**Background**

We supply components to machine builders, who fit them to robots and loading arms. Many of them load round parts into grinders and lathes, where dust and oil mist wear out open grippers. They need a three-jaw pneumatic centring gripper whose moving guides are covered against dust. It will be a mid-priced catalogue item. Cost matters, but early wear costs us more.

**Goals**

- Three jaws move together, 4 mm each, under power in both directions.
- At 0.5 MPa, each jaw gives 82 N opening and 62 N closing, 20 mm above the finger face.
- Payload is 0.9 kg, held by friction.
- A stroke takes about 0.05 s with the customer's throttles, at up to 60 cycles a minute.
- Centring repeats within 0.02 mm.
- Life is five million cycles.

**Constraints**

- Volume: 1,200 a year.
- Height from mounting face to finger face: 75 mm at most. The gripper itself, without fittings and fingers, stays within a 90 mm circle, jaws open.
- Mass: under 550 g.
- Air: filtered and dry, 0.1 to 0.6 MPa, through two M5 fittings reached from one side.
- Surroundings: -10 to 60 °C, grinding dust, some oil mist.
- Wrist plate: 34 mm spigot, 1.5 mm high; three M4 screws equally spaced on a 44 mm circle; one 3 mm pin on that circle, 30 degrees from a screw.
- Fingers: 8 mm channel, 2 mm cross key, two M4 screws 11 mm apart.
- Position sensing: two round 4 mm magnetic switches, up to 22 mm long, that sense 6 mm from the tip.
- The maker has a general machine shop with sheet-metal work and assembly, and can call on foundries, forges, moulders, heat treaters, platers and stockists.

The designer's answer:

**What the grip has to do**

Closing is the weaker direction, so it sets the payload. Three jaws at 62 N with a friction coefficient of 0.2 hold 37 N. A safety factor of four for the robot's acceleration leaves 9.3 N, or 0.95 kg, against the 0.9 kg asked.

The structure sees more than the rated force. At 0.6 MPa the rated push grows to 82 × 1.2 = 98 N, 20 mm above the finger face. That tipping moment, more than the push itself, decides how the jaws are guided.

**One piston and a wedge**

Three small cylinders would need a linkage to keep the jaws centred. One central piston needs only a way to turn its stroke outward. Bell cranks could do that, but each adds a pivot pin and two rounded contacts, and centring would then depend on three separate pin positions. I choose one cam with three inclined T-slots. A hook on each jaw runs in a slot, so the same piece pushes all three jaws open and pulls them shut.

The slots lean 35 degrees from the axis. A 6 mm piston stroke gives 6 × tan 35° = 4.20 mm at each jaw, before play.

With a 32 mm bore, 0.5 MPa gives 402 N upward. Without friction each jaw gets 402 / 3 / tan 35° = 191 N. Friction on ramps, guides and seals takes about half: I estimate 92 N opening and 75 N closing with greased guides.

Two other choices fail on the same share of losses:
- A 25 mm bore gives 245 N of thrust and about 56 N a jaw.
- A 45 degree slope in the 32 mm bore gives about 65 N a jaw.

A 25 degree slope would push harder, but needs a 9 mm stroke and a taller body.

The rod is 16 mm, which leaves three quarters of the piston area, or 302 N, for closing.

**Guiding a jaw against its finger**

Each jaw has a foot 13.94 mm wide and 5.94 mm high in a 14 by 6 mm T-slot. After coating, about 0.025 mm of play remains. The foot guides on all four sides and the 8 mm neck runs clear in an 8.4 mm opening.

At 98 N the moment about the foot's middle is 98 × 38.5 mm = 3.8 N·m. The cam helps: its axial force on the jaw opposes this tipping in both directions. The guide body's head is 60 mm across, wider than the 54 mm body, to give the slots length.

Cam and jaws are hardened 42CrMo4. No grinding wheel reaches under the cam's lips, so lips and grooves are milled to size with 0.12 mm of play, then hardened. Air always loads one flank while gripping, so this play does not enter the repeatability. It does cost 0.12 / cos 35° = 0.15 mm of jaw travel each time the motion reverses. That is why the piston moves 6 mm: a 5.75 mm stroke would give 4.03 mm, and only about 3.9 mm after the play.

**Keeping dust out of a moving joint**

A rigid lid would need slots 4 mm longer than the jaws, leaving a gap at one end or the other. A one-piece rubber cover has no sliding gap. It is chloroprene, which stands oil mist and the temperature range, with a 0.9 mm wall.

Flat rubber would pull hard on the jaws, so a fold up to 3.4 mm wide and 3.2 mm deep runs behind and beside each jaw. It holds about 9 mm of wall and must spread to 7.6 mm. Outside each jaw a lobe gives room for the travel. I estimate 4 N a jaw to open it, still to be tested.

A rib in the bead sits in a groove round the head, and each window grips a groove round its jaw. Under the cover, a stainless plate closes the centre, so that rubber pressed from above cannot reach the cam.

**Cylinder, stops and joint**

The housing splits into a cylinder body and a guide body, both 6061-T6. The bore runs up inside a spigot that centres the guide body, so the piston seal never crosses the joint. A dowel only clocks the two.

The worst steady separating force is closing air at 0.6 MPa over the 38 mm socket less the rod: 933 mm² × 0.6 = 560 N, or 187 N for each of three M3 screws. At 0.8 N·m each is preloaded to about 0.8 / (0.2 × 0.003) = 1,300 N.

Opening ends on a rubber washer that stands 0.5 mm above the piston. Even with it crushed flat, the cam clears the plate by 0.15 mm; a cam 0.25 mm taller would strike it. Closing ends metal to metal on the cylinder floor, which is 3 mm thick above the centring recess and meets the bore in a 2.5 mm radius.

**Air and switches**

The lower port opens the jaws and the upper one closes them. They sit 40 degrees apart on one side. A stroke moves 804 mm² × 6 mm = 4.8 cm³. In 0.05 s through a 2.5 mm airway that is only 20 m/s, so the customer's throttles set the speed.

A split magnet ring low on the piston moves from 7.55 to 13.55 mm above the base. Two switch grooves run up the far side. With its tip at 7.55 mm, a 22 mm switch leaves 7.65 mm below the cover for its lead. There are no other cables. The O-rings, screws, dowel and magnet are bought.

**Making 1,200 a year**

The bodies and piston are turned from bar. Die casting would need costly tools and still leave the bore, seats and T-slots to machine. The bodies are hard anodised for wear. The cam is turned and its ramps milled; the jaws are milled from flat bar, ground on the foot and nickel plated. The plate is laser cut, the washer die cut, and the cover compression moulded.

**Assembly and service**

1. The rod seal goes into the guide body, and the jaws go in from outside, stopping 8.5 mm short of home.
2. The cam comes down from above. Funnels in its slots find the hooks and its lips draw the jaws home.
3. The piston is bolted on from below. The cylinder body follows, then the plate, and the cover last.

With the fingers off, the cover can be changed without opening the gripper. Guides and ramps are regreased in service, with cover and plate off, before they run dry. Three screws in the base give access to the piston seal.

**Check against the brief**

- Travel: powered both ways, but 4 mm is not yet shown. The 6 mm stroke gives 6 × tan 35° − 0.15 = 4.05 mm a jaw at nominal sizes. That spares under 0.1 mm of piston stroke, so the tolerances of washer, piston and bodies have to be added up before release.
- Force: to be tested. Greased, I estimate 92 and 75 N. With dry guides this falls to 73 and 61 N, below both ratings. The guides get no fresh grease between services, so this is the main weak spot. Fingers gripping 40 mm up also get less, about 76 and 63 N. The life test has to set the greasing interval before release, and each greasing stops the customer's machine. The buyer has still to be asked whether such stops will do; if not, the guides need a grease store, since a larger bore would restore the force but leave them to wear dry.
- Payload: to be tested along with the force; the rated 62 N would hold 0.95 kg.
- Stroke time and cycle rate: to be tested; the airways leave ample room.
- Repeatability: to be tested. The rod's play of some 0.03 mm can shift the cam by more than the 0.02 mm allowed, so that fit may have to be closer.
- Life: to be tested. I estimate up to 64 MPa in the floor's radius at 0.03 s a stroke. With no throttles it reaches about 116 MPa, against some 117 MPa that the bare alloy bears for ten million strokes. Throttles are therefore a condition of use. Hard anodising lowers the 117 MPa, so the coated floor's strength must be worked out, and the radius masked or the floor thickened if it falls short.
- Height: met, 65 mm of the 75 mm allowed.
- Circle: met. The lobes reach 36.5 mm from the axis, and about 40.7 mm if they follow the jaws fully, or 81 mm across, inside the 90 mm circle.
- Mass: estimated at 440 to 480 g; to be weighed.
- Lowest pressure: to be tested. Empty jaws should move fully from about 0.07 MPa, or 0.09 MPa dry, a thin margin.
- Temperature and dust: missed. The model has no vent yet for the space under the cover, so a leaking rod seal would inflate the cover. To keep it from bursting, the guide body must be given a vent from this space to the outside before release, through a filter that is changed at each greasing, since dust and oil mist clog it. The size of vent and filter has to be worked out from the worst leak and from the pressure that the cover bears. The cover itself is still to be tested for temperature and dust.
- Wrist plate, finger, port and switch sizes: met. The base has a 34 mm recess 2 mm deep for the 1.5 mm spigot, and three M4 threads and a 3 mm pin hole on a 44 mm circle, the pin 30 degrees from a screw. The jaws are 8 mm wide, with a 2 mm key slot and two M4 threads 11 mm apart. The ports are M5, and the switch grooves 4.2 mm. Whether the magnet trips the switches reliably is to be tested.
- Cost: not costed; parts, tools and assembly have to be priced at 1,200 a year.

design.py (build123d, millimetres) builds the pieces and their assembly, and ends with product, the parts list, where each made piece names the folder of its shop programs. Its other words: bodies: what moves as one, the first standing still; joins: how the copies of a body hold; joints: a tree, each at 0 in the pose drawn; stops: copies that meet at the end of a range; couples: gears, screws, belts and cables; order: each copy with the way it comes from, and how far; show: about six seconds of the product at work; bends: pressed aside as the other moves; yearly: how many are made in a year; spec: the ratings, loads, sizes and flows of such a product; aside: pushed off its place meanwhile; drives: what moves each axis; tools: tool points with their payload.

FILE: design.py
"""Three-jaw pneumatic centring gripper with a rubber dust cover: 32 mm bore, double acting, 4 mm travel a jaw."""
import math
from collections import namedtuple

from build123d import *


Thread = namedtuple("Thread", "d pitch depth")
Seal = namedtuple("Seal", "bore cord root width")  # the O-ring, and its groove's root diameter and width

# ---- Shop standards
EDGE = 0.4  # broken edge
LEAD_IN = 0.8  # length of a lead-in that a seal passes
LEAD_IN_RISE = LEAD_IN * math.tan(math.radians(30))
DRILL_POINT = 140
RUN_OUT = 3  # pitches drilled beyond a blind thread
MOUTH = 0.3  # chamfer at the mouth of a tapped or reamed hole
# Sizes are those before coating. The coats are in microns; anodising grows outward by half, plating by all of it
HARD_ANODISE, NICKEL, HARD_CHROME = 25, 5, 10
ANODISE_ROOM, NICKEL_ROOM = 0.05, 0.02  # left on a standard face, so that it ends inside its tolerance
GUIDE_PLAY = 0.06  # of a jaw's foot in its T-slot; 0.025 is left after coating
ROUND_PLAY = 0.08  # of spigot and rod in the guide body; 0.03 is left after coating
STEM_PLAY = 0.04  # of the cam's stem in the piston's socket; both stay bare

# ---- Main sizes; heights are above the base, with the jaws shut
BODY_D = 54
HEIGHT = 65
SEAM_Z = 19.5
SEAM_EDGE = 0.15
JAW_ANGLES = (-90, 30, 150)
LAND_ANGLES = tuple(angle + 60 for angle in JAW_ANGLES)
BORE_D = 32
ROD_D = 16
STROKE = 6
WEDGE = 35  # degrees from the axis
JAW_TRAVEL = STROKE * math.tan(math.radians(WEDGE))

# ---- Air ports, for M5 x 0.8 fittings that seal on the spot face
PORT = Thread(5, 0.8, 5.5)
PORT_FACE_D = 10
PORT_FACE_R = BODY_D / 2 - 1
PORT_SPREAD = 20
OPEN_PORT_ANGLE, OPEN_PORT_Z = JAW_ANGLES[0] + PORT_SPREAD, 10
CLOSE_PORT_ANGLE, CLOSE_PORT_Z = JAW_ANGLES[0] - PORT_SPREAD, 30
AIRWAY_D = 2.5
AIRWAY_R = 13  # where the closing air comes down to the rod side
AIRWAY_PAST = 1  # each drilling runs this far past what it meets
OPEN_AIRWAY_DEPTH = PORT_FACE_R - BORE_D / 2 + AIRWAY_PAST
CLOSE_AIRWAY_DEPTH = PORT_FACE_R - AIRWAY_R + AIRWAY_PAST

# ---- Cylinder body
FLOOR_Z, FLOOR_FILLET = 5, 2.5  # the floor takes the piston's blow when the jaws shut empty
CEILING_Z = 25
DOWN_AIRWAY_DEPTH = CLOSE_PORT_Z - CEILING_Z + AIRWAY_D / 2 + EDGE
SPIGOT_D = 38
SPIGOT_FIT_D = SPIGOT_D - ROUND_PLAY
SPIGOT_TOP_Z = CEILING_Z - 0.2
JOINT_SEAL = Seal(35.5, 1.5, 35.7, 2)
JOINT_SEAL_Z = 22.2
PILOT_D, PILOT_DEPTH = 34 + ANODISE_ROOM, 2  # centring recess for the wrist plate, 34 H9 after coating
BOLT_CIRCLE_R = 22
MOUNT = Thread(4, 0.7, 8)  # three M4 on a 44 circle
PIN_D, PIN_DEPTH = 3, 5  # ISO 2338 pins; the hole in the base is 3 H7, for the wrist plate's pin, and stays bare
PIN_PILOT_D, PIN_PILOT_DEPTH = PIN_D - 0.2, PIN_DEPTH + 1
BASE_PIN_ANGLE, DOWEL_ANGLE = 0, 180
DOWEL_R = 22.5  # leaves the spot drill room beside the spigot
DOWEL_LENGTH = 8  # the spigot centres the two bodies, and the dowel only clocks them
DOWEL_PRESS_D, DOWEL_SLIP_D = PIN_D - 0.02, PIN_D + 0.1  # its holes in the cylinder body and in the guide body
BODY_SCREW = Thread(3, 0.5, 8)  # tightened to 0.8 N m with threadlocker
BODY_SCREW_LENGTH, BODY_SCREW_HOLE = 20, 3.4
BODY_SCREW_SEAT_D, BODY_SCREW_SEAT_Z = 6.5, 6
# C-slots for 4 mm round cylinder switches that sense 6 from the tip, and stand tip down with their leads leaving through the entry.
# The side-lead type (D-M9V, 20 long) is laid into the entry on the mounted gripper; the in-line type (D-M9, 22 long) slides in from the base
SWITCH_ANGLES = (60, 120)
SWITCH_D, SWITCH_MOUTH, SWITCH_R = 4.2, 3.2, 24.2
ENTRY_W, ENTRY_Z, ENTRY_TOP_Z = 4.8, 14.5, 37

# ---- Guide body
HEAD_D = 60
HEAD_Z, GUIDE_TOP_Z = 37.3, 55.8  # the cover's folds stay 0.5 above it through the stroke
HEAD_EDGE = 1  # lead-in for the cover's bead
BEAD_GROOVE_D, BEAD_GROOVE_Z, BEAD_GROOVE_W = 58.4, 38.7, 2
ROD_SEAL = Seal(15.5, 2, 19.5, 2.5)
ROD_SEAL_Z = 28.5
POCKET_D, POCKET_Z = 30.5, 36
SLOT_Z = 43.5  # floor of the T-slots
SLOT_W = 8.4  # clears the jaw's neck
SLOT_FOOT_W, SLOT_FOOT_H, SLOT_EDGE = 14, 6, 0.3  # guides the jaw's foot on all four sides
FLARE_R, FLARE = 27.5, 20  # from here a T-slot's mouth widens by so many degrees a side

# ---- Top plate
PLATE_D, PLATE_T = 47, 1.9
PLATE_SEAT_D = PLATE_D + 0.8
PLATE_Z = GUIDE_TOP_Z - PLATE_T
NOTCH_W, NOTCH_R, NOTCH_CORNER = 9, 10.5, 1
PLATE_SCREW = Thread(2.5, 0.45, 6)  # tightened to 0.4 N m with threadlocker
PLATE_SCREW_R, PLATE_SCREW_LENGTH, PLATE_HOLE_D, PLATE_SINK_D = 18.5, 6, 3, 5.6

# ---- Piston; heights are above its own foot
PISTON_D, PISTON_H, RIM_Z = BORE_D - 0.3, 13.5, 7  # the rim stays above the opening port
BOSS_D, BOSS_H = 16, 0.4  # lands on the cylinder's floor
HUB_D = 26
MAGNET_BORE, MAGNET_D, MAGNET_W, MAGNET_SPLIT = 22, 30, 2.5, 0.5  # a split ring that gives 5.5 mT at the switch slots
MAGNET_Z, MAGNET_GROOVE_W = 1.3, MAGNET_W + 0.2  # low, so that both switches and their leads fit under the cover's bead
PISTON_SEAL = Seal(28, 2, 28.4, 2.5)
PISTON_SEAL_Z = 11.1
BUMPER_D, BUMPER_T, BUMPER_SUNK, BUMPER_GRIP = 22.5, 1.5, 1, 0.5  # pressed into its seat, and captive on the rod
BUMPER_SEAT_D, BUMPER_SEAT_Z = BUMPER_D - BUMPER_GRIP, PISTON_H - BUMPER_SUNK
SOCKET_D, SOCKET_Z = 12, 7.7
BOLT = Thread(5, 0.8, 11)  # tightened to 4 N m with threadlocker
BOLT_LENGTH, BOLT_HOLE, BOLT_SEAT_D, BOLT_SEAT_Z = 12, 5.5, 9.5, 5.4

# ---- Wedge cam; heights are above the end of its stem, but CAM_Z, CAM_TOP_Z and RAMP_Z are above the base
CAM_Z = FLOOR_Z + SOCKET_Z
CAM_TOP_Z = 47.25  # clears the top plate by 0.15 with the jaws open and the bumper crushed
RAMP_Z = 47.5  # the point on the cam's axis that the ramps are measured from
CAM_H = CAM_TOP_Z - CAM_Z
CAM_D, CAM_HEAD_H = 30, 10.75
CAM_HEAD_Z = CAM_H - CAM_HEAD_H
ROD_FIT_D, STEM_D = ROD_D - ROUND_PLAY, SOCKET_D - STEM_PLAY
STEM_H = 4.95  # bottoms in the piston's socket
RELIEF_D, RELIEF_W = 15.2, 2  # run-out for the grinding wheel under the head
STEM_SEAL = Seal(9.5, 1.5, 9.7, 2)
STEM_SEAL_Z = 2.4
# The ramps, measured square to the slope from the cam's axis at RAMP_Z
RAMP_FLOOR, LIP_IN, LIP_OUT = 2.7, 5.4, 8.4
RAMP_W, RAMP_MOUTH = 8.4, 4.4  # the T-slot cutter leaves the inside corners sharp
RAMP_PLAY, RAMP_CLEAR = 0.12, 0.25  # on the lips, and under the hook; no wheel gets under a lip, so lips and grooves are milled to size and hardened
FUNNEL_AT, FUNNEL = 14, 15  # from so far down a ramp its T-slot widens by so many degrees a side, to find the hook
GRIP_HOLE_D, GRIP_HOLE_DEPTH, GRIP_HOLE_R = 4, 5, 10.5  # the cam is carried, clocked and held against its bolt's torque by these

# ---- Jaw; its origin lies on its sole, under the key slot
JAW_R = 21.5  # shut; the cover's lobes leave room for the travel outward
JAW_Z = SLOT_Z + GUIDE_PLAY / 2
JAW_H = HEIGHT - SLOT_Z
JAW_L, JAW_W = 20, 8 - NICKEL_ROOM  # 8 h9 after plating, for the finger's channel
PAD_EDGE = 0.5
KEY_W, KEY_DEPTH = 2 + NICKEL_ROOM, 2.5  # 2 H9 after plating, for the finger's key
FINGER = Thread(4, 0.7, 8)  # M4 for the finger's screws
FINGER_PITCH = 11
FOOT_W, FOOT_H = SLOT_FOOT_W - GUIDE_PLAY, SLOT_FOOT_H - GUIDE_PLAY
FOOT_ROUND = 1  # both ends of the foot are rounded where they run
BACK_X, BACK_H = 8, 14  # the back leans in to the sole, and so clears the cover's skirt when open
NOSE_L, NOSE_H, NOSE_CORNER, WEB_W = 7.5, 9, 0.8, 4
HOOK_END = 0.5  # where the hook begins, measured down the ramp
PICK_UP = HEAD_D / 2 - JAW_R  # at assembly the key slot stands over the head's rim; the cam picks up a jaw within 0.9 of there
RAMP_ORIGIN = (-JAW_R, 0, RAMP_Z - JAW_Z)
HOOK_IN, HOOK_OUT, HEEL = RAMP_FLOOR + RAMP_CLEAR, LIP_IN - RAMP_PLAY / 2, LIP_OUT + RAMP_PLAY / 2  # the cam's lip runs between hook and heel
ROOT_RELIEF_X, ROOT_RELIEF_Z, ROOT_RELIEF_W, ROOT_RELIEF_DEPTH = -14.5, FOOT_H + 0.1, 2, 0.3  # run-out for the grinding wheel between neck and foot
LIP_GROOVE_W = 2  # takes the cover's window
LIP_GROOVE_SIDE, LIP_GROOVE_END, LIP_GROOVE_CORNER = 0.6, 1.5, 1.5  # its depths: the ends push and pull the cover

# ---- Dust cover
COVER_TOP_Z, COVER_EDGE = 61, 1.6
COVER_WALL = 0.9
SKIRT_R, SKIRT_Z = 33, 40
LOBE_R, LOBE_W, LOBE_BLEND = 36.5, 21, 5
BEAD_R, BEAD_Z, BEAD_EDGE = 32.6, 37.2, 0.6
BEAD_TOP_Z = 41.2
BEAD_GRIP, WINDOW_GRIP_SIDE, WINDOW_GRIP_END = 0.5, 0.25, 0.6  # a side: moulded this much tighter than guide head and jaws, and drawn unstretched
COVER_PLAY = 0.1  # above and below the rib and the lips, in their grooves
COLLAR_FLARE = 1.4  # the top sweeps up to each jaw over this width
LIP_Z, LIP_T = COVER_TOP_Z - COVER_WALL, LIP_GROOVE_W - 2 * COVER_PLAY
LIP_GROOVE_Z = LIP_Z - COVER_PLAY - JAW_Z
# One half of the fold round a jaw: distance along the jaw, distance across it, width at the top
FOLD = ((8, 0, 3.4), (8, 5.2, 3.4), (19, 18.2, 1.3), (25.5, 9.7, 3.4))
FOLD_KNEE, FOLD_TIP, FOLD_BLEND = 1.5, 0.6, 0.35
FOLD_DEPTH, FOLD_NARROWING = 3.2, 0.8  # moulded with the jaws shut, the fold has 9 mm of wall to spread to 7.6 at most as they open

ON_FLOOR = (Align.CENTER, Align.CENTER, Align.MIN)
FLIP = Rot(180, 0, 0)


def polar(radius, angle, z=0):
    return radius * math.cos(math.radians(angle)), radius * math.sin(math.radians(angle)), z


def point_length(d):
    return d / 2 / math.tan(math.radians(DRILL_POINT / 2))


def half_section(points):
    """The sketch that a turned piece is revolved from; points are (diameter, height)."""
    with BuildSketch(Plane.XZ) as section:
        Polygon(*[(d / 2, z) for d, z in points], align=None)
    return section.sketch


def groove(rim, root, middle, width):
    """A square groove's corners in a half section, going up."""
    return [(rim, middle - width / 2), (root, middle - width / 2), (root, middle + width / 2), (rim, middle + width / 2)]


def eased(rim, root):
    """A shallow groove's corners in a half section, going up: it chamfers the ends of the T-slots' floors and roofs."""
    return [(rim, SLOT_Z - EDGE), (root, SLOT_Z), (root, SLOT_Z + SLOT_FOOT_H), (rim, SLOT_Z + SLOT_FOOT_H + EDGE)]


def drilled(d, depth, mouth=0):
    """A blind hole below z = 0, with the drill's point."""
    rim = [(d + 2 * mouth, 0), (d, -mouth)] if mouth else [(d, 0)]
    with BuildPart() as hole:
        revolve(half_section([(0, 0), *rim, (d, -depth), (0, -depth - point_length(d))]), Axis.Z)
    return hole.part


def tapped(thread):
    """A blind tapped hole below z = 0."""
    with BuildPart() as hole:
        add(drilled(thread.d - thread.pitch, thread.depth + RUN_OUT * thread.pitch))
        revolve(half_section([(0, 0), (thread.d + 2 * MOUTH, 0), (thread.d, -MOUTH), (thread.d, -thread.depth), (0, -thread.depth)]), Axis.Z)
    return hole.part


def reamed(d):
    """A pin hole below z = 0; its pilot runs on under the reamer."""
    with BuildPart() as hole:
        add(drilled(PIN_PILOT_D, PIN_PILOT_DEPTH))
        revolve(half_section([(0, 0), (d + 2 * MOUTH, 0), (d, -MOUTH), (d, -PIN_DEPTH), (0, -PIN_DEPTH)]), Axis.Z)
    return hole.part


def air_port(angle, z, airway_depth):
    """Spot face, thread and airway of one port."""
    with BuildPart() as port:
        with Locations(Plane(polar(PORT_FACE_R, angle, z), z_dir=polar(1, angle))):
            Cylinder(PORT_FACE_D / 2, BODY_D / 2 - PORT_FACE_R + 1, align=ON_FLOOR)
            add(tapped(PORT))
            add(drilled(AIRWAY_D, airway_depth))
    return port.part


def switch_slots(z, d, mouth):
    with BuildSketch(Plane.XY.offset(z)) as slots:
        for angle in SWITCH_ANGLES:
            with Locations(Rot(0, 0, angle) * Pos(SWITCH_R, 0)):
                Circle(d / 2)
                Rectangle(d, mouth, align=(Align.MIN, Align.CENTER))
    return slots.sketch


def funnel(plane, width, start, angle, length):
    """A slot's lead-in, seen from above: it runs along the plane's x, and widens from start on."""
    wide = width / 2 + length * math.tan(math.radians(angle))
    with BuildSketch(plane) as outline:
        Polygon((start, -width / 2), (start + length, -wide), (start + length, wide), (start, width / 2), align=None)
    return outline.sketch


def slope(origin, angle=0):
    """The plane square to a ramp: x runs across the ramp, y out of it, z down along it."""
    down = Vector(polar(math.sin(math.radians(WEDGE)), angle, -math.cos(math.radians(WEDGE))))
    return Plane(origin, x_dir=polar(1, angle + 90), z_dir=down)


def make_cylinder_body():
    with BuildPart() as body:
        revolve(half_section([
            (0, PILOT_DEPTH), (PILOT_D, PILOT_DEPTH), (PILOT_D, EDGE), (PILOT_D + 2 * EDGE, 0),
            (BODY_D - 2 * EDGE, 0), (BODY_D, EDGE), (BODY_D, SEAM_Z - SEAM_EDGE), (BODY_D - 2 * SEAM_EDGE, SEAM_Z),
            (SPIGOT_FIT_D, SEAM_Z), *groove(SPIGOT_FIT_D, JOINT_SEAL.root, JOINT_SEAL_Z, JOINT_SEAL.width),
            (SPIGOT_FIT_D, SPIGOT_TOP_Z - LEAD_IN), (SPIGOT_FIT_D - 2 * LEAD_IN_RISE, SPIGOT_TOP_Z),
            (BORE_D + 2 * LEAD_IN_RISE, SPIGOT_TOP_Z), (BORE_D, SPIGOT_TOP_Z - LEAD_IN), (BORE_D, FLOOR_Z), (0, FLOOR_Z)]), Axis.Z)
        fillet(body.edges().filter_by(GeomType.CIRCLE).sort_by_distance((0, 0, FLOOR_Z))[0], FLOOR_FILLET)
        # Base: mounting threads, pin hole and body screws
        with Locations(*[Pos(polar(BOLT_CIRCLE_R, angle)) * FLIP for angle in LAND_ANGLES]):
            add(tapped(MOUNT), mode=Mode.SUBTRACT)
        with Locations(Pos(polar(BOLT_CIRCLE_R, BASE_PIN_ANGLE)) * FLIP):
            add(reamed(PIN_D), mode=Mode.SUBTRACT)
        with Locations(*[Pos(polar(BOLT_CIRCLE_R, angle)) * FLIP for angle in JAW_ANGLES]):
            CounterBoreHole(BODY_SCREW_HOLE / 2, BODY_SCREW_SEAT_D / 2, BODY_SCREW_SEAT_Z)
        # Dowel, switch slots and opening air
        with Locations(polar(DOWEL_R, DOWEL_ANGLE, SEAM_Z)):
            add(reamed(DOWEL_PRESS_D), mode=Mode.SUBTRACT)
        extrude(switch_slots(0, SWITCH_D, SWITCH_MOUTH), amount=ENTRY_Z, mode=Mode.SUBTRACT)
        extrude(switch_slots(ENTRY_Z, ENTRY_W, ENTRY_W), amount=SEAM_Z - ENTRY_Z, mode=Mode.SUBTRACT)
        add(air_port(OPEN_PORT_ANGLE, OPEN_PORT_Z, OPEN_AIRWAY_DEPTH), mode=Mode.SUBTRACT)
    return body.part


def make_guide_body():
    with BuildPart() as body:
        revolve(half_section([
            (SPIGOT_D + 2 * LEAD_IN_RISE, SEAM_Z), (BODY_D - 2 * SEAM_EDGE, SEAM_Z), (BODY_D, SEAM_Z + SEAM_EDGE), (BODY_D, HEAD_Z),
            (HEAD_D - 2 * EDGE, HEAD_Z), (HEAD_D, HEAD_Z + EDGE), *groove(HEAD_D, BEAD_GROOVE_D, BEAD_GROOVE_Z + BEAD_GROOVE_W / 2, BEAD_GROOVE_W),
            *eased(HEAD_D, HEAD_D - 2 * EDGE), (HEAD_D, GUIDE_TOP_Z - HEAD_EDGE), (HEAD_D - 2 * HEAD_EDGE, GUIDE_TOP_Z),
            (PLATE_SEAT_D + 2 * EDGE, GUIDE_TOP_Z), (PLATE_SEAT_D, GUIDE_TOP_Z - EDGE), (PLATE_SEAT_D, PLATE_Z),
            (POCKET_D + 2 * EDGE, PLATE_Z), (POCKET_D, PLATE_Z - EDGE), *eased(POCKET_D, POCKET_D + 2 * EDGE)[::-1], (POCKET_D, POCKET_Z),
            (ROD_D + 2 * LEAD_IN_RISE, POCKET_Z), (ROD_D, POCKET_Z - LEAD_IN), *groove(ROD_D, ROD_SEAL.root, ROD_SEAL_Z, ROD_SEAL.width)[::-1],
            (ROD_D, CEILING_Z + EDGE), (ROD_D + 2 * EDGE, CEILING_Z), (SPIGOT_D, CEILING_Z), (SPIGOT_D, SEAM_Z + LEAD_IN)]), Axis.Z)
        # T-slots for the jaws
        for angle in JAW_ANGLES:
            with BuildSketch(Plane((0, 0, SLOT_Z), x_dir=polar(1, angle + 90), z_dir=polar(1, angle))) as slot:
                Rectangle(SLOT_FOOT_W, SLOT_FOOT_H, align=(Align.CENTER, Align.MIN))
                Rectangle(SLOT_W, JAW_H, align=(Align.CENTER, Align.MIN))
                chamfer(slot.vertices().group_by(Axis.Y)[1].sort_by(Axis.X)[1:3], SLOT_EDGE)
            extrude(amount=HEAD_D, mode=Mode.SUBTRACT)
            extrude(funnel(Plane((0, 0, SLOT_Z), x_dir=polar(1, angle)), SLOT_FOOT_W, FLARE_R, FLARE, HEAD_D / 2 - FLARE_R), amount=SLOT_FOOT_H, mode=Mode.SUBTRACT)
        with Locations(*[polar(PLATE_SCREW_R, angle, PLATE_Z) for angle in LAND_ANGLES]):
            add(tapped(PLATE_SCREW), mode=Mode.SUBTRACT)
        # Joint face: body screws, dowel and the entries of the switch slots
        with Locations(*[Pos(polar(BOLT_CIRCLE_R, angle, SEAM_Z)) * FLIP for angle in JAW_ANGLES]):
            add(tapped(BODY_SCREW), mode=Mode.SUBTRACT)
        with Locations(Pos(polar(DOWEL_R, DOWEL_ANGLE, SEAM_Z)) * FLIP):
            add(drilled(DOWEL_SLIP_D, PIN_DEPTH, MOUTH), mode=Mode.SUBTRACT)
        extrude(switch_slots(SEAM_Z, ENTRY_W, ENTRY_W), amount=ENTRY_TOP_Z - SEAM_Z, mode=Mode.SUBTRACT)
        # Closing air: in from the side, then down to the rod side of the piston
        add(air_port(CLOSE_PORT_ANGLE, CLOSE_PORT_Z, CLOSE_AIRWAY_DEPTH), mode=Mode.SUBTRACT)
        with Locations(Pos(polar(AIRWAY_R, CLOSE_PORT_ANGLE, CEILING_Z)) * FLIP):
            add(drilled(AIRWAY_D, DOWN_AIRWAY_DEPTH), mode=Mode.SUBTRACT)
    return body.part


def make_piston():
    with BuildPart() as piston:
        revolve(half_section([
            (BOLT_SEAT_D, 0), (BOSS_D, 0), (BOSS_D + 2 * BOSS_H, BOSS_H), (HUB_D - 2 * EDGE, BOSS_H), (HUB_D, BOSS_H + EDGE),
            *groove(HUB_D, MAGNET_BORE, MAGNET_Z + MAGNET_W / 2, MAGNET_GROOVE_W), (HUB_D, RIM_Z), (PISTON_D - 2 * EDGE, RIM_Z), (PISTON_D, RIM_Z + EDGE),
            *groove(PISTON_D, PISTON_SEAL.root, PISTON_SEAL_Z, PISTON_SEAL.width),
            (PISTON_D, PISTON_H - EDGE), (PISTON_D - 2 * EDGE, PISTON_H),
            (BUMPER_SEAT_D + 2 * MOUTH, PISTON_H), (BUMPER_SEAT_D, PISTON_H - MOUTH), (BUMPER_SEAT_D, BUMPER_SEAT_Z),
            (SOCKET_D + 2 * LEAD_IN_RISE, BUMPER_SEAT_Z), (SOCKET_D, BUMPER_SEAT_Z - LEAD_IN), (SOCKET_D, SOCKET_Z),
            (BOLT_HOLE, SOCKET_Z), (BOLT_HOLE, BOLT_SEAT_Z), (BOLT_SEAT_D, BOLT_SEAT_Z)]), Axis.Z)
    return piston.part


def make_wedge_cam():
    with BuildPart() as cam:
        revolve(half_section([
            (0, 0), (STEM_D - 2 * EDGE, 0), (STEM_D, EDGE), *groove(STEM_D, STEM_SEAL.root, STEM_SEAL_Z, STEM_SEAL.width), (STEM_D, STEM_H),
            (ROD_FIT_D - 2 * LEAD_IN_RISE, STEM_H), (ROD_FIT_D, STEM_H + LEAD_IN),
            (ROD_FIT_D, CAM_HEAD_Z - RELIEF_W), (RELIEF_D, CAM_HEAD_Z - RELIEF_W), (RELIEF_D, CAM_HEAD_Z),
            (CAM_D - 2 * EDGE, CAM_HEAD_Z), (CAM_D, CAM_HEAD_Z + EDGE), (CAM_D, CAM_H - EDGE), (CAM_D - 2 * EDGE, CAM_H), (0, CAM_H)]), Axis.Z)
        with Locations(FLIP):
            add(tapped(BOLT), mode=Mode.SUBTRACT)
        with Locations(*[polar(GRIP_HOLE_R, angle, CAM_H) for angle in LAND_ANGLES]):
            add(drilled(GRIP_HOLE_D, GRIP_HOLE_DEPTH, MOUTH), mode=Mode.SUBTRACT)
        # Three ramps, each a flat with a T-slot in it that ends in a funnel
        t_slot = ((RAMP_W, RAMP_FLOOR, LIP_IN), (RAMP_MOUTH, LIP_IN, LIP_OUT))
        for angle in JAW_ANGLES:
            ramp = slope((0, 0, RAMP_Z - CAM_Z), angle)
            with BuildSketch(ramp):
                for width, low, high in (*t_slot, (CAM_D, LIP_OUT, CAM_D)):
                    with Locations((0, low)):
                        Rectangle(width, high - low, align=(Align.CENTER, Align.MIN))
            extrude(amount=CAM_D, both=True, mode=Mode.SUBTRACT)
            for width, low, high in t_slot:
                level = Plane(ramp.origin, x_dir=ramp.z_dir, z_dir=ramp.y_dir).offset(low)
                extrude(funnel(level, width, FUNNEL_AT, FUNNEL, CAM_HEAD_H), amount=high - low, mode=Mode.SUBTRACT)
    return cam.part


def on_ramp(out, down):
    """A point of the jaw's side view, from its distances out of the ramp and down along it."""
    point = slope(RAMP_ORIGIN).from_local_coords((0, out, down))
    return Vector(point.X, point.Z)


def foot_corners():
    """The foot in side view, from the heel's lower end round by the back: the heel slopes with the ramp, the back leans."""
    heel = lambda z: RAMP_ORIGIN[0] + HEEL / math.cos(math.radians(WEDGE)) + (RAMP_ORIGIN[2] - z) * math.tan(math.radians(WEDGE))
    back = lambda z: BACK_X + (JAW_L / 2 - BACK_X) * z / BACK_H
    return [Vector(end(z), z) for end, z in ((heel, 0), (back, 0), (back, FOOT_H), (heel, FOOT_H))]


def make_jaw():
    pad_l, front = (JAW_L - KEY_W) / 2, -JAW_L / 2 - NOSE_L
    with BuildPart() as jaw:
        # Neck, nose and pads
        with BuildSketch(Plane.XZ) as side_view:
            Polygon((front, 0), (BACK_X, 0), (JAW_L / 2, BACK_H), (JAW_L / 2, JAW_H - KEY_DEPTH), (-JAW_L / 2, JAW_H - KEY_DEPTH), (-JAW_L / 2, NOSE_H), (front, NOSE_H), align=None)
            fillet(side_view.vertices().group_by(Axis.Y)[0].sort_by(Axis.X)[-1], FOOT_ROUND)
        extrude(amount=JAW_W / 2, both=True)
        with Locations((0, 0, JAW_H - KEY_DEPTH)), GridLocations(pad_l + KEY_W, 0, 2, 1):
            Box(pad_l, JAW_W, KEY_DEPTH, align=ON_FLOOR)
        chamfer(jaw.edges().group_by(Axis.Z)[-1], PAD_EDGE)
        fillet(jaw.edges().filter_by(Axis.Z).group_by(Axis.X)[0], NOSE_CORNER)
        # The T-hook: a sloping face, a blunt end, and on each side a groove for the cam's lip
        with BuildSketch(slope(RAMP_ORIGIN)):
            with Locations((0, HOOK_IN)):
                Rectangle(FOOT_W, JAW_L, align=(Align.CENTER, Align.MAX))
            for side, align in ((1, Align.MIN), (-1, Align.MAX)):
                with Locations((side * WEB_W / 2, HEEL)):
                    Rectangle(FOOT_W / 2, HEEL - HOOK_OUT, align=(align, Align.MAX))
        extrude(amount=2 * JAW_L, both=True, mode=Mode.SUBTRACT)
        with BuildSketch(slope(RAMP_ORIGIN).offset(HOOK_END)):
            Rectangle(FOOT_W, JAW_R - JAW_L / 2, align=(Align.CENTER, Align.MIN))
        extrude(amount=-NOSE_H, mode=Mode.SUBTRACT)
        # The foot
        with BuildSketch(Plane.XZ) as foot:
            Polygon(*foot_corners(), align=None)
            fillet([corner for corner in foot.vertices() if corner.X > 0 or corner.Y > FOOT_H / 2], FOOT_ROUND)
        extrude(amount=FOOT_W / 2, both=True)
        with Locations((ROOT_RELIEF_X, 0, ROOT_RELIEF_Z)), GridLocations(0, JAW_W, 1, 2):
            Box(JAW_L + NOSE_L, 2 * ROOT_RELIEF_DEPTH, ROOT_RELIEF_W, align=(Align.MIN, Align.CENTER, Align.MIN), mode=Mode.SUBTRACT)
        # Groove for the cover
        with BuildSketch(Plane.XY.offset(LIP_GROOVE_Z)):
            Rectangle(JAW_L + 2, JAW_W + 2)
            add(window(), mode=Mode.SUBTRACT)
        extrude(amount=LIP_GROOVE_W, mode=Mode.SUBTRACT)
        with Locations((0, 0, JAW_H)), GridLocations(FINGER_PITCH, 0, 2, 1):
            add(tapped(FINGER), mode=Mode.SUBTRACT)
    return jaw.part


def window(tight_side=0, tight_end=0):
    """The root of the groove round a jaw, and the cover's opening that grips it."""
    with BuildSketch() as outline:
        RectangleRounded(JAW_L - 2 * (LIP_GROOVE_END + tight_end), JAW_W - 2 * (LIP_GROOVE_SIDE + tight_side), LIP_GROOVE_CORNER)
    return outline.sketch


def make_top_plate():
    with BuildPart() as plate:
        with BuildSketch() as blank:
            Circle(PLATE_D / 2)
            with PolarLocations(NOTCH_R, 3, JAW_ANGLES[0]):
                Rectangle(PLATE_D, NOTCH_W, align=(Align.MIN, Align.CENTER), mode=Mode.SUBTRACT)
            fillet([corner for corner in blank.vertices() if abs(math.hypot(corner.X, corner.Y) - math.hypot(NOTCH_R, NOTCH_W / 2)) < 0.01], NOTCH_CORNER)
        extrude(amount=PLATE_T)
        with Locations(*[polar(PLATE_SCREW_R, angle, PLATE_T) for angle in LAND_ANGLES]):
            CounterSinkHole(PLATE_HOLE_D / 2, PLATE_SINK_D / 2, counter_sink_angle=90)
    return plate.part


def make_bumper():
    with BuildPart() as bumper:
        with BuildSketch():
            Circle(BUMPER_D / 2)
            Circle(ROD_D / 2, mode=Mode.SUBTRACT)
        extrude(amount=BUMPER_T)
    return bumper.part


def cover_plan():
    """The skirt in plan: a circle, with a lobe outside each jaw whose flanks are tangent to it."""
    corner_angle = math.degrees(math.asin(LOBE_W / 2 / LOBE_R))
    tangent_angle = corner_angle + math.degrees(math.acos(SKIRT_R / LOBE_R))
    with BuildSketch() as plan:
        with BuildLine():
            for angle in JAW_ANGLES:
                Line(polar(SKIRT_R, angle - tangent_angle), polar(LOBE_R, angle - corner_angle))
                CenterArc((0, 0), LOBE_R, angle - corner_angle, 2 * corner_angle)
                Line(polar(LOBE_R, angle + corner_angle), polar(SKIRT_R, angle + tangent_angle))
                CenterArc((0, 0), SKIRT_R, angle + tangent_angle, 120 - 2 * tangent_angle)
        make_face()
        fillet([corner for corner in plan.vertices() if math.hypot(corner.X, corner.Y) > SKIRT_R + 1], LOBE_BLEND)
    return plan.sketch


def fold_outline(z, narrowing, wall):
    """The fold round a jaw that lies along +x, at one height: its widths times narrowing, with wall added on each side."""
    path = [Vector(x, y) for x, y, _ in FOLD]
    half = [width * narrowing / 2 + wall for _, _, width in FOLD]
    legs = [(b - a).normalized() for a, b in zip(path, path[1:])]
    left = [Vector(-leg.Y, leg.X) for leg in legs]
    mitres = [(a + b) / (1 + a.dot(b)) for a, b in zip(left, left[1:])] + [left[-1]]
    outer, inner = ([p + m * h * side for p, m, h in zip(path[1:], mitres, half[1:])] for side in (1, -1))
    end = path[-1] + legs[-1] * half[-1]
    mirrored = lambda p: Vector(p.X, -p.Y)
    with BuildSketch(Plane.XY.offset(z)) as outline:
        with BuildLine():
            for edge in (outer, inner):
                Polyline(*map(mirrored, edge[::-1]), *edge)
            ThreePointArc(outer[-1], end, inner[-1])
            ThreePointArc(*map(mirrored, (outer[-1], end, inner[-1])))
        make_face()
        for corner, radius in ((outer[0], FOLD_KNEE + half[1]), (inner[0], FOLD_KNEE), (outer[1], FOLD_TIP + wall), (inner[1], FOLD_TIP)):
            fillet([v for v in outline.vertices() if math.hypot(v.X - corner.X, abs(v.Y) - corner.Y) < 0.01], radius)
    return outline.sketch


def fold(wall):
    """The trough of a fold or, with wall, the ridge that it makes inside the cover: a rounded floor, sloping sides, and on the trough a blend into the top."""
    floor, quarter = COVER_TOP_Z - FOLD_DEPTH - wall, ((0, 1), (0.3, 0.3), (1, 0))
    radius = FOLD_BLEND + wall / 2
    bottom = [fold_outline(floor + rise * radius, FOLD_NARROWING, wall - inset * radius) for rise, inset in quarter]
    rim = [fold_outline(COVER_TOP_Z - drop * FOLD_BLEND, 1, wall + flare * FOLD_BLEND) for drop, flare in quarter[::-1]]
    with BuildPart() as trough:
        loft(bottom)
        loft([bottom[-1], rim[0]], ruled=True)
        if not wall:
            loft(rim)
    return trough.part


def cover_outside():
    """The dust cover as one solid: what the mould's cavity forms."""
    reach = 2 * (LOBE_R - SKIRT_R)
    with BuildPart() as skin:
        with BuildSketch(Plane.XY.offset(SKIRT_Z)):
            add(cover_plan())
        extrude(amount=COVER_TOP_Z - SKIRT_Z)
        fillet(skin.edges().group_by(Axis.Z)[-1], COVER_EDGE)
        # The lobes run in at 45 degrees to the round bead
        revolve(half_section([(0, SKIRT_Z), (2 * BEAD_R, SKIRT_Z), (2 * (BEAD_R + reach), SKIRT_Z + reach), (2 * (BEAD_R + reach), HEIGHT), (0, HEIGHT)]), Axis.Z, mode=Mode.INTERSECT)
        with Locations((0, 0, BEAD_Z)):
            Cylinder(BEAD_R, SKIRT_Z - BEAD_Z, align=ON_FLOOR)
        fillet(skin.edges().group_by(Axis.Z)[0], BEAD_EDGE)
        # The folds, blended into the top, and a collar round each jaw
        with PolarLocations(0, 3, JAW_ANGLES[0]):
            add(fold(0), mode=Mode.SUBTRACT)
        for angle in JAW_ANGLES:
            for rise, flare in ((0, COLLAR_FLARE), (0.3, COLLAR_FLARE / 2), (1, COVER_PLAY)):
                with BuildSketch(Plane(polar(JAW_R, angle, COVER_TOP_Z + rise * (LIP_Z + LIP_T - COVER_TOP_Z)), x_dir=polar(1, angle))):
                    RectangleRounded(JAW_L + 2 * flare, JAW_W + 2 * flare, flare + COVER_PLAY)
            loft()
    return skin.part


def cover_inside():
    """The room in the dust cover, with its three windows: what the mould's core forms."""
    seat, rib = HEAD_D - 2 * BEAD_GRIP, BEAD_GROOVE_D - 2 * BEAD_GRIP
    cone_d = 2 * (BEAD_R + BEAD_TOP_Z - SKIRT_Z - COVER_WALL * math.sqrt(2))
    reach = 2 * (LOBE_R - SKIRT_R)
    with BuildPart() as room:
        with BuildSketch(Plane.XY.offset(BEAD_TOP_Z)):
            add(cover_plan())
            offset(amount=-COVER_WALL)
        extrude(amount=COVER_TOP_Z - COVER_WALL - BEAD_TOP_Z)
        fillet(room.edges().group_by(Axis.Z)[-1], COVER_EDGE - COVER_WALL)
        revolve(half_section([(0, BEAD_TOP_Z), (cone_d, BEAD_TOP_Z), (cone_d + 2 * reach, BEAD_TOP_Z + reach), (cone_d + 2 * reach, HEIGHT), (0, HEIGHT)]), Axis.Z, mode=Mode.INTERSECT)
        # The bead's bore, with the rib that sits in the guide body's groove
        revolve(half_section([(0, BEAD_Z), (seat + 2 * EDGE, BEAD_Z), (seat, BEAD_Z + EDGE), *groove(seat, rib, BEAD_GROOVE_Z + BEAD_GROOVE_W / 2, BEAD_GROOVE_W - 2 * COVER_PLAY),
                              (seat, BEAD_TOP_Z), (0, BEAD_TOP_Z)]), Axis.Z)
        with PolarLocations(0, 3, JAW_ANGLES[0]):
            add(fold(COVER_WALL), mode=Mode.SUBTRACT)
        # The three windows
        with BuildSketch(Plane.XY.offset(LIP_Z)):
            with PolarLocations(JAW_R, 3, JAW_ANGLES[0]):
                add(window(WINDOW_GRIP_SIDE, WINDOW_GRIP_END))
        extrude(amount=LIP_T)
    return room.part


def make_dust_cover():
    with BuildPart() as cover:
        add(cover_outside())
        add(cover_inside(), mode=Mode.SUBTRACT)
    return cover.part


# ---- Bought parts
def o_ring(seal):
    # NBR of 60 Shore A. Drawn round as sold; fitted, the two moving seals are squeezed 10 to 11% and the two still ones about 25%
    with BuildPart() as ring:
        Torus((seal.bore + seal.cord) / 2, seal.cord / 2)
    return ring.part


def hex_socket(z, across_flats):
    with BuildSketch(Plane.XY.offset(z)) as socket:
        RegularPolygon(across_flats / 2, 6, major_radius=False)
    return socket.sketch


def cap_screw(d, length, head_d, key):
    """ISO 4762."""
    tip, crown = 0.12 * d, 0.1 * d
    with BuildPart() as screw:
        revolve(half_section([(0, -length), (d - 2 * tip, -length), (d, tip - length), (d, 0), (head_d, 0), (head_d, d - crown), (head_d - 2 * crown, d), (0, d)]), Axis.Z)
        extrude(hex_socket(d, key), amount=-0.55 * d, mode=Mode.SUBTRACT)
    return screw.part


def make_piston_bolt():
    return cap_screw(BOLT.d, BOLT_LENGTH, 8.5, 4)


def make_body_screw():
    return cap_screw(BODY_SCREW.d, BODY_SCREW_LENGTH, 5.5, 2.5)


def make_plate_screw():
    """ISO 10642."""
    d, length, tip = PLATE_SCREW.d, PLATE_SCREW_LENGTH, 0.1 * PLATE_SCREW.d
    with BuildPart() as screw:
        revolve(half_section([(0, -length), (d - 2 * tip, -length), (d, tip - length), (d, (d - PLATE_SINK_D) / 2), (PLATE_SINK_D, 0), (0, 0)]), Axis.Z)
        extrude(hex_socket(0, 1.5), amount=-1.1, mode=Mode.SUBTRACT)
    return screw.part


def make_dowel():
    """ISO 2338."""
    with BuildPart() as pin:
        Cylinder(PIN_D / 2, DOWEL_LENGTH, align=ON_FLOOR)
        chamfer(pin.edges().filter_by(GeomType.CIRCLE), MOUTH)
    return pin.part


def make_magnet():
    with BuildPart() as ring:
        with BuildSketch():
            Circle(MAGNET_D / 2)
            Circle(MAGNET_BORE / 2, mode=Mode.SUBTRACT)
            Rectangle(MAGNET_D, MAGNET_SPLIT, align=(Align.MIN, Align.CENTER), mode=Mode.SUBTRACT)
        extrude(amount=MAGNET_W)
    return ring.part


def seal_name(seal):
    return f"ORING {seal.bore:g}x{seal.cord:g}"


if __name__ == "__main__":
    jaw, body_screw, plate_screw = make_jaw(), make_body_screw(), make_plate_screw()
    assembly = Compound(children=[
        Location() * make_cylinder_body(),  # Cylinder body-1
        Location() * make_guide_body(),  # Guide body-1
        Location() * make_dust_cover(),  # Dust cover-1
        *[Location(polar(JAW_R, angle, JAW_Z), (0, 0, angle)) * jaw for angle in JAW_ANGLES],  # Jaw
        Location((0, 0, CAM_Z)) * make_wedge_cam(),  # Wedge cam-1
        Location((0, 0, FLOOR_Z)) * make_piston(),  # Piston-1
        Location((0, 0, FLOOR_Z + BUMPER_SEAT_Z)) * make_bumper(),  # Bumper-1
        Location((0, 0, FLOOR_Z + MAGNET_Z)) * make_magnet(),  # Magnet-1
        Location((0, 0, FLOOR_Z + BOLT_SEAT_Z), (180, 0, 0)) * make_piston_bolt(),  # Piston bolt-1
        Location((0, 0, FLOOR_Z + PISTON_SEAL_Z)) * o_ring(PISTON_SEAL),  # Piston seal-1
        Location((0, 0, CAM_Z + STEM_SEAL_Z)) * o_ring(STEM_SEAL),  # Stem seal-1
        Location((0, 0, ROD_SEAL_Z)) * o_ring(ROD_SEAL),  # Rod seal-1
        Location((0, 0, JOINT_SEAL_Z)) * o_ring(JOINT_SEAL),  # Joint seal-1
        Location(polar(DOWEL_R, DOWEL_ANGLE, SEAM_Z - PIN_DEPTH)) * make_dowel(),  # Dowel-1
        *[Location(polar(BOLT_CIRCLE_R, angle, BODY_SCREW_SEAT_Z), (180, 0, 0)) * body_screw for angle in JAW_ANGLES],  # Body screw
        Location((0, 0, PLATE_Z)) * make_top_plate(),  # Top plate-1
        *[Location(polar(PLATE_SCREW_R, angle, GUIDE_TOP_Z)) * plate_screw for angle in LAND_ANGLES],  # Plate screw
    ])

UP, DOWN = [0, 0, 1], [0, 0, -1]
JAWS = [(f"jaw {n}", f"Jaw-{n}", angle) for n, angle in enumerate(JAW_ANGLES, 1)]
RATED_BAR, MOST_BAR = 5, 6
THRUST = round(math.pi / 4 * BORE_D ** 2 * RATED_BAR / 10)  # N, opening; the rod leaves three quarters of it for closing
OPENING_FORCE, GRIP_Z = 82, HEIGHT + 20  # N a jaw at the rated pressure, and where the fingers grip

product = {
    "name": "Three-jaw pneumatic gripper with dust cover",
    "yearly": 1200,
    "pieces": {
        "Cylinder body": {"folder": "cylinder_body", "material": "aluminium 6061-T6", "finish": "anodised aluminium"},  # hard anodised, undyed
        "Guide body": {"folder": "guide_body", "material": "aluminium 6061-T6", "finish": "anodised aluminium"},  # hard anodised, undyed
        "Dust cover": {"folder": "dust_cover", "material": "rubber CR", "finish": "#2e3336 rubber"},
        "Jaw": {"folder": "jaw", "material": "alloy steel 42CrMo4", "finish": "nickel"},
        "Wedge cam": {"folder": "wedge_cam", "material": "alloy steel 42CrMo4", "finish": "steel"},  # its rod is hard chromed
        "Piston": {"folder": "piston", "material": "aluminium 6061-T6", "finish": "anodised aluminium"},
        "Top plate": {"folder": "top_plate", "material": "stainless steel 304", "finish": "stainless steel"},
        "Bumper": {"folder": "bumper", "material": "rubber NBR", "finish": "black rubber"},
        # The magnet is mostly metal powder; its rubber binder lets it open at the split to go over the piston
        "Magnet": {"bought": f"rubber-bonded neodymium magnet ring, split, {MAGNET_D} x {MAGNET_BORE} x {MAGNET_W}", "material": "rubber", "finish": "#4a3b34 rubber", "grams": 4.1},
        "Piston seal": {"bought": seal_name(PISTON_SEAL), "material": "rubber NBR"},
        "Stem seal": {"bought": seal_name(STEM_SEAL), "material": "rubber NBR"},
        "Rod seal": {"bought": seal_name(ROD_SEAL), "material": "rubber NBR"},
        "Joint seal": {"bought": seal_name(JOINT_SEAL), "material": "rubber NBR"},
        "Piston bolt": {"bought": f"ISO4762 M{BOLT.d}x{BOLT_LENGTH}"},
        "Body screw": {"bought": f"ISO4762 M{BODY_SCREW.d}x{BODY_SCREW_LENGTH}"},
        "Plate screw": {"bought": f"ISO10642 M{PLATE_SCREW.d}x{PLATE_SCREW_LENGTH}"},
        "Dowel": {"bought": f"ISO2338 {PIN_D}x{DOWEL_LENGTH}"},
    },
    "bodies": {
        "frame": ["Cylinder body-1", "Guide body-1"],
        "piston": ["Piston-1", "Wedge cam-1", "Piston bolt-1", "Piston seal-1", "Stem seal-1", "Magnet-1", "Bumper-1"],
        **{name: [copy] for name, copy, _ in JAWS},
    },
    "joins": [["Dowel-1", "Cylinder body-1", "press"], ["Bumper-1", "Piston-1", "press"], ["Dust cover-1", "Guide body-1", "snap"]],
    "joints": [
        {"name": "piston", "type": "slide", "on": "frame", "moves": "piston", "at": [0, 0, ROD_SEAL_Z], "axis": UP, "range": [0, STROKE]},
        *[{"name": name, "type": "slide", "on": "frame", "moves": name, "at": polar(JAW_R, angle, SLOT_Z + SLOT_FOOT_H / 2), "axis": polar(1, angle), "range": [0, JAW_TRAVEL]} for name, _, angle in JAWS],
    ],
    "stops": [{"joint": "piston", "at": 0, "between": ["Piston-1", "Cylinder body-1"]}, {"joint": "piston", "at": STROKE, "between": ["Bumper-1", "Guide body-1"]}],
    # These are wedges, not teeth: each jaw's T-hook slides in an inclined T-slot of the cam, which pushes and pulls it
    "couples": [{"follows": name, "drive": "piston", "ratio": JAW_TRAVEL / STROKE, "between": [copy, "Wedge cam-1"]} for name, copy, _ in JAWS],
    # The cover is a bellows, at rest with the jaws shut. An opening jaw spreads the fold behind it and tilts the lobe ahead of it outward,
    # with 4 N; no fold shuts, and the cover stays clear of plate and jaw. It is drawn at rest throughout
    "bends": [["Dust cover-1", copy] for _, copy, _ in JAWS],
    # Rated and peak are the opening thrust before friction; closing gives 302 and 362 N, and outside throttles set the speed
    "drives": [{"joint": "piston", "by": ["Cylinder body-1", "Piston-1"], "rated": THRUST, "peak": round(THRUST * MOST_BAR / RATED_BAR), "speed": 120, "brake": False}],
    # All three jaws carry the payload, on the user's fingers, by friction from 62 N each
    "tools": [{"on": "Jaw-1", "at": [0, 0, GRIP_Z], "payload_kg": 0.9}],
    "order": [
        {"put": ["Guide body-1"]},
        {"put": ["Rod seal-1"], "from": DOWN, "travel": 15},  # folded to pass the bore; seals, guides and ramps go in greased
        # One at a time, the jaws are pushed in as far as PICK_UP and let go; their feet lie 11 mm in the T-slots
        *[{"put": [copy], "from": polar(1, angle), "travel": 30} for _, copy, angle in JAWS],
        # One arm lowers the cam straight down by its grip holes: the bore centres the rod, the funnels find the hooks within 2 degrees,
        # and over the last 12 mm the lips draw all three jaws home by themselves. Here the jaws wait at PICK_UP until the cam is down
        {"put": ["Wedge cam-1"], "from": UP, "travel": 50, "aside": {copy: polar(PICK_UP, angle) for _, copy, angle in JAWS}},
        {"put": ["Stem seal-1"], "from": DOWN, "travel": 10},
        {"group": "piston", "steps": [
            {"put": ["Piston-1"]},
            {"put": ["Magnet-1"], "from": DOWN, "travel": 12},
            {"put": ["Piston seal-1"], "from": UP, "travel": 6},
            {"put": ["Bumper-1"], "from": UP, "travel": 6}]},
        {"put": ["@piston"], "from": DOWN, "travel": 15},
        {"put": ["Piston bolt-1"], "from": DOWN, "travel": 25},
        {"group": "cylinder", "steps": [
            {"put": ["Cylinder body-1"]},
            {"put": ["Dowel-1"], "from": UP, "travel": 12},
            {"put": ["Joint seal-1"], "from": UP, "travel": 6}]},
        {"put": ["@cylinder"], "from": DOWN, "travel": 25},
        {"put": ["Body screw-1", "Body screw-2", "Body screw-3"], "from": DOWN, "travel": 30},
        {"put": ["Top plate-1"], "from": UP, "travel": 15},
        {"put": ["Plate screw-1", "Plate screw-2", "Plate screw-3"], "from": UP, "travel": 18},
        {"put": ["Dust cover-1"], "from": UP, "travel": 32},  # bead and windows are stretched on by hand, one after another
    ],
    "show": [{"move": {"piston": stroke}, "seconds": seconds} for stroke, seconds in ((STROKE, 1.2), (STROKE, 0.6), (0, 1.2), (0, 0.6), (STROKE, 0.8), (STROKE, 0.6), (0, 0.8))],
    # There are no electrics. Air at 1 to 6 bar comes from a 5/2 valve outside: the lower port opens the jaws, the upper one closes them.
    "spec": {
        "grams": 440,
        "size": [None, None, HEIGHT],
        "mates": [["Cylinder body-1", "M5"], ["Guide body-1", "M5"], ["Cylinder body-1", f"PCD {2 * BOLT_CIRCLE_R}"], ["Jaw-1", "M4"]],
        "work": [{"drive": "piston", "by": "fluid", "out": "jaw 1", "travel": 4, "newtons": 3 * OPENING_FORCE, "rated": THRUST}],
        "loads": [
            {"in": "Cylinder body-1", "bar": MOST_BAR},
            *[{"on": copy, "newtons": OPENING_FORCE * MOST_BAR / RATED_BAR, "way": polar(-1, angle), "at": polar(JAW_R, angle, GRIP_Z)} for _, copy, angle in JAWS]],
        # No air passes through: each port fills and vents its own closed chamber, and "out" lies in that chamber
        "flows": [
            {"of": "air", "bar": MOST_BAR, "bore": 2, "in": polar(PORT_FACE_R - 1, OPEN_PORT_ANGLE, OPEN_PORT_Z), "out": polar((HUB_D + BORE_D) / 4, OPEN_PORT_ANGLE, OPEN_PORT_Z)},
            {"of": "air", "bar": MOST_BAR, "bore": 2, "in": polar(PORT_FACE_R - 1, CLOSE_PORT_ANGLE, CLOSE_PORT_Z), "out": polar(AIRWAY_R, CLOSE_PORT_ANGLE, CEILING_Z - 1), "open": {"piston": 0}}],
    },
}
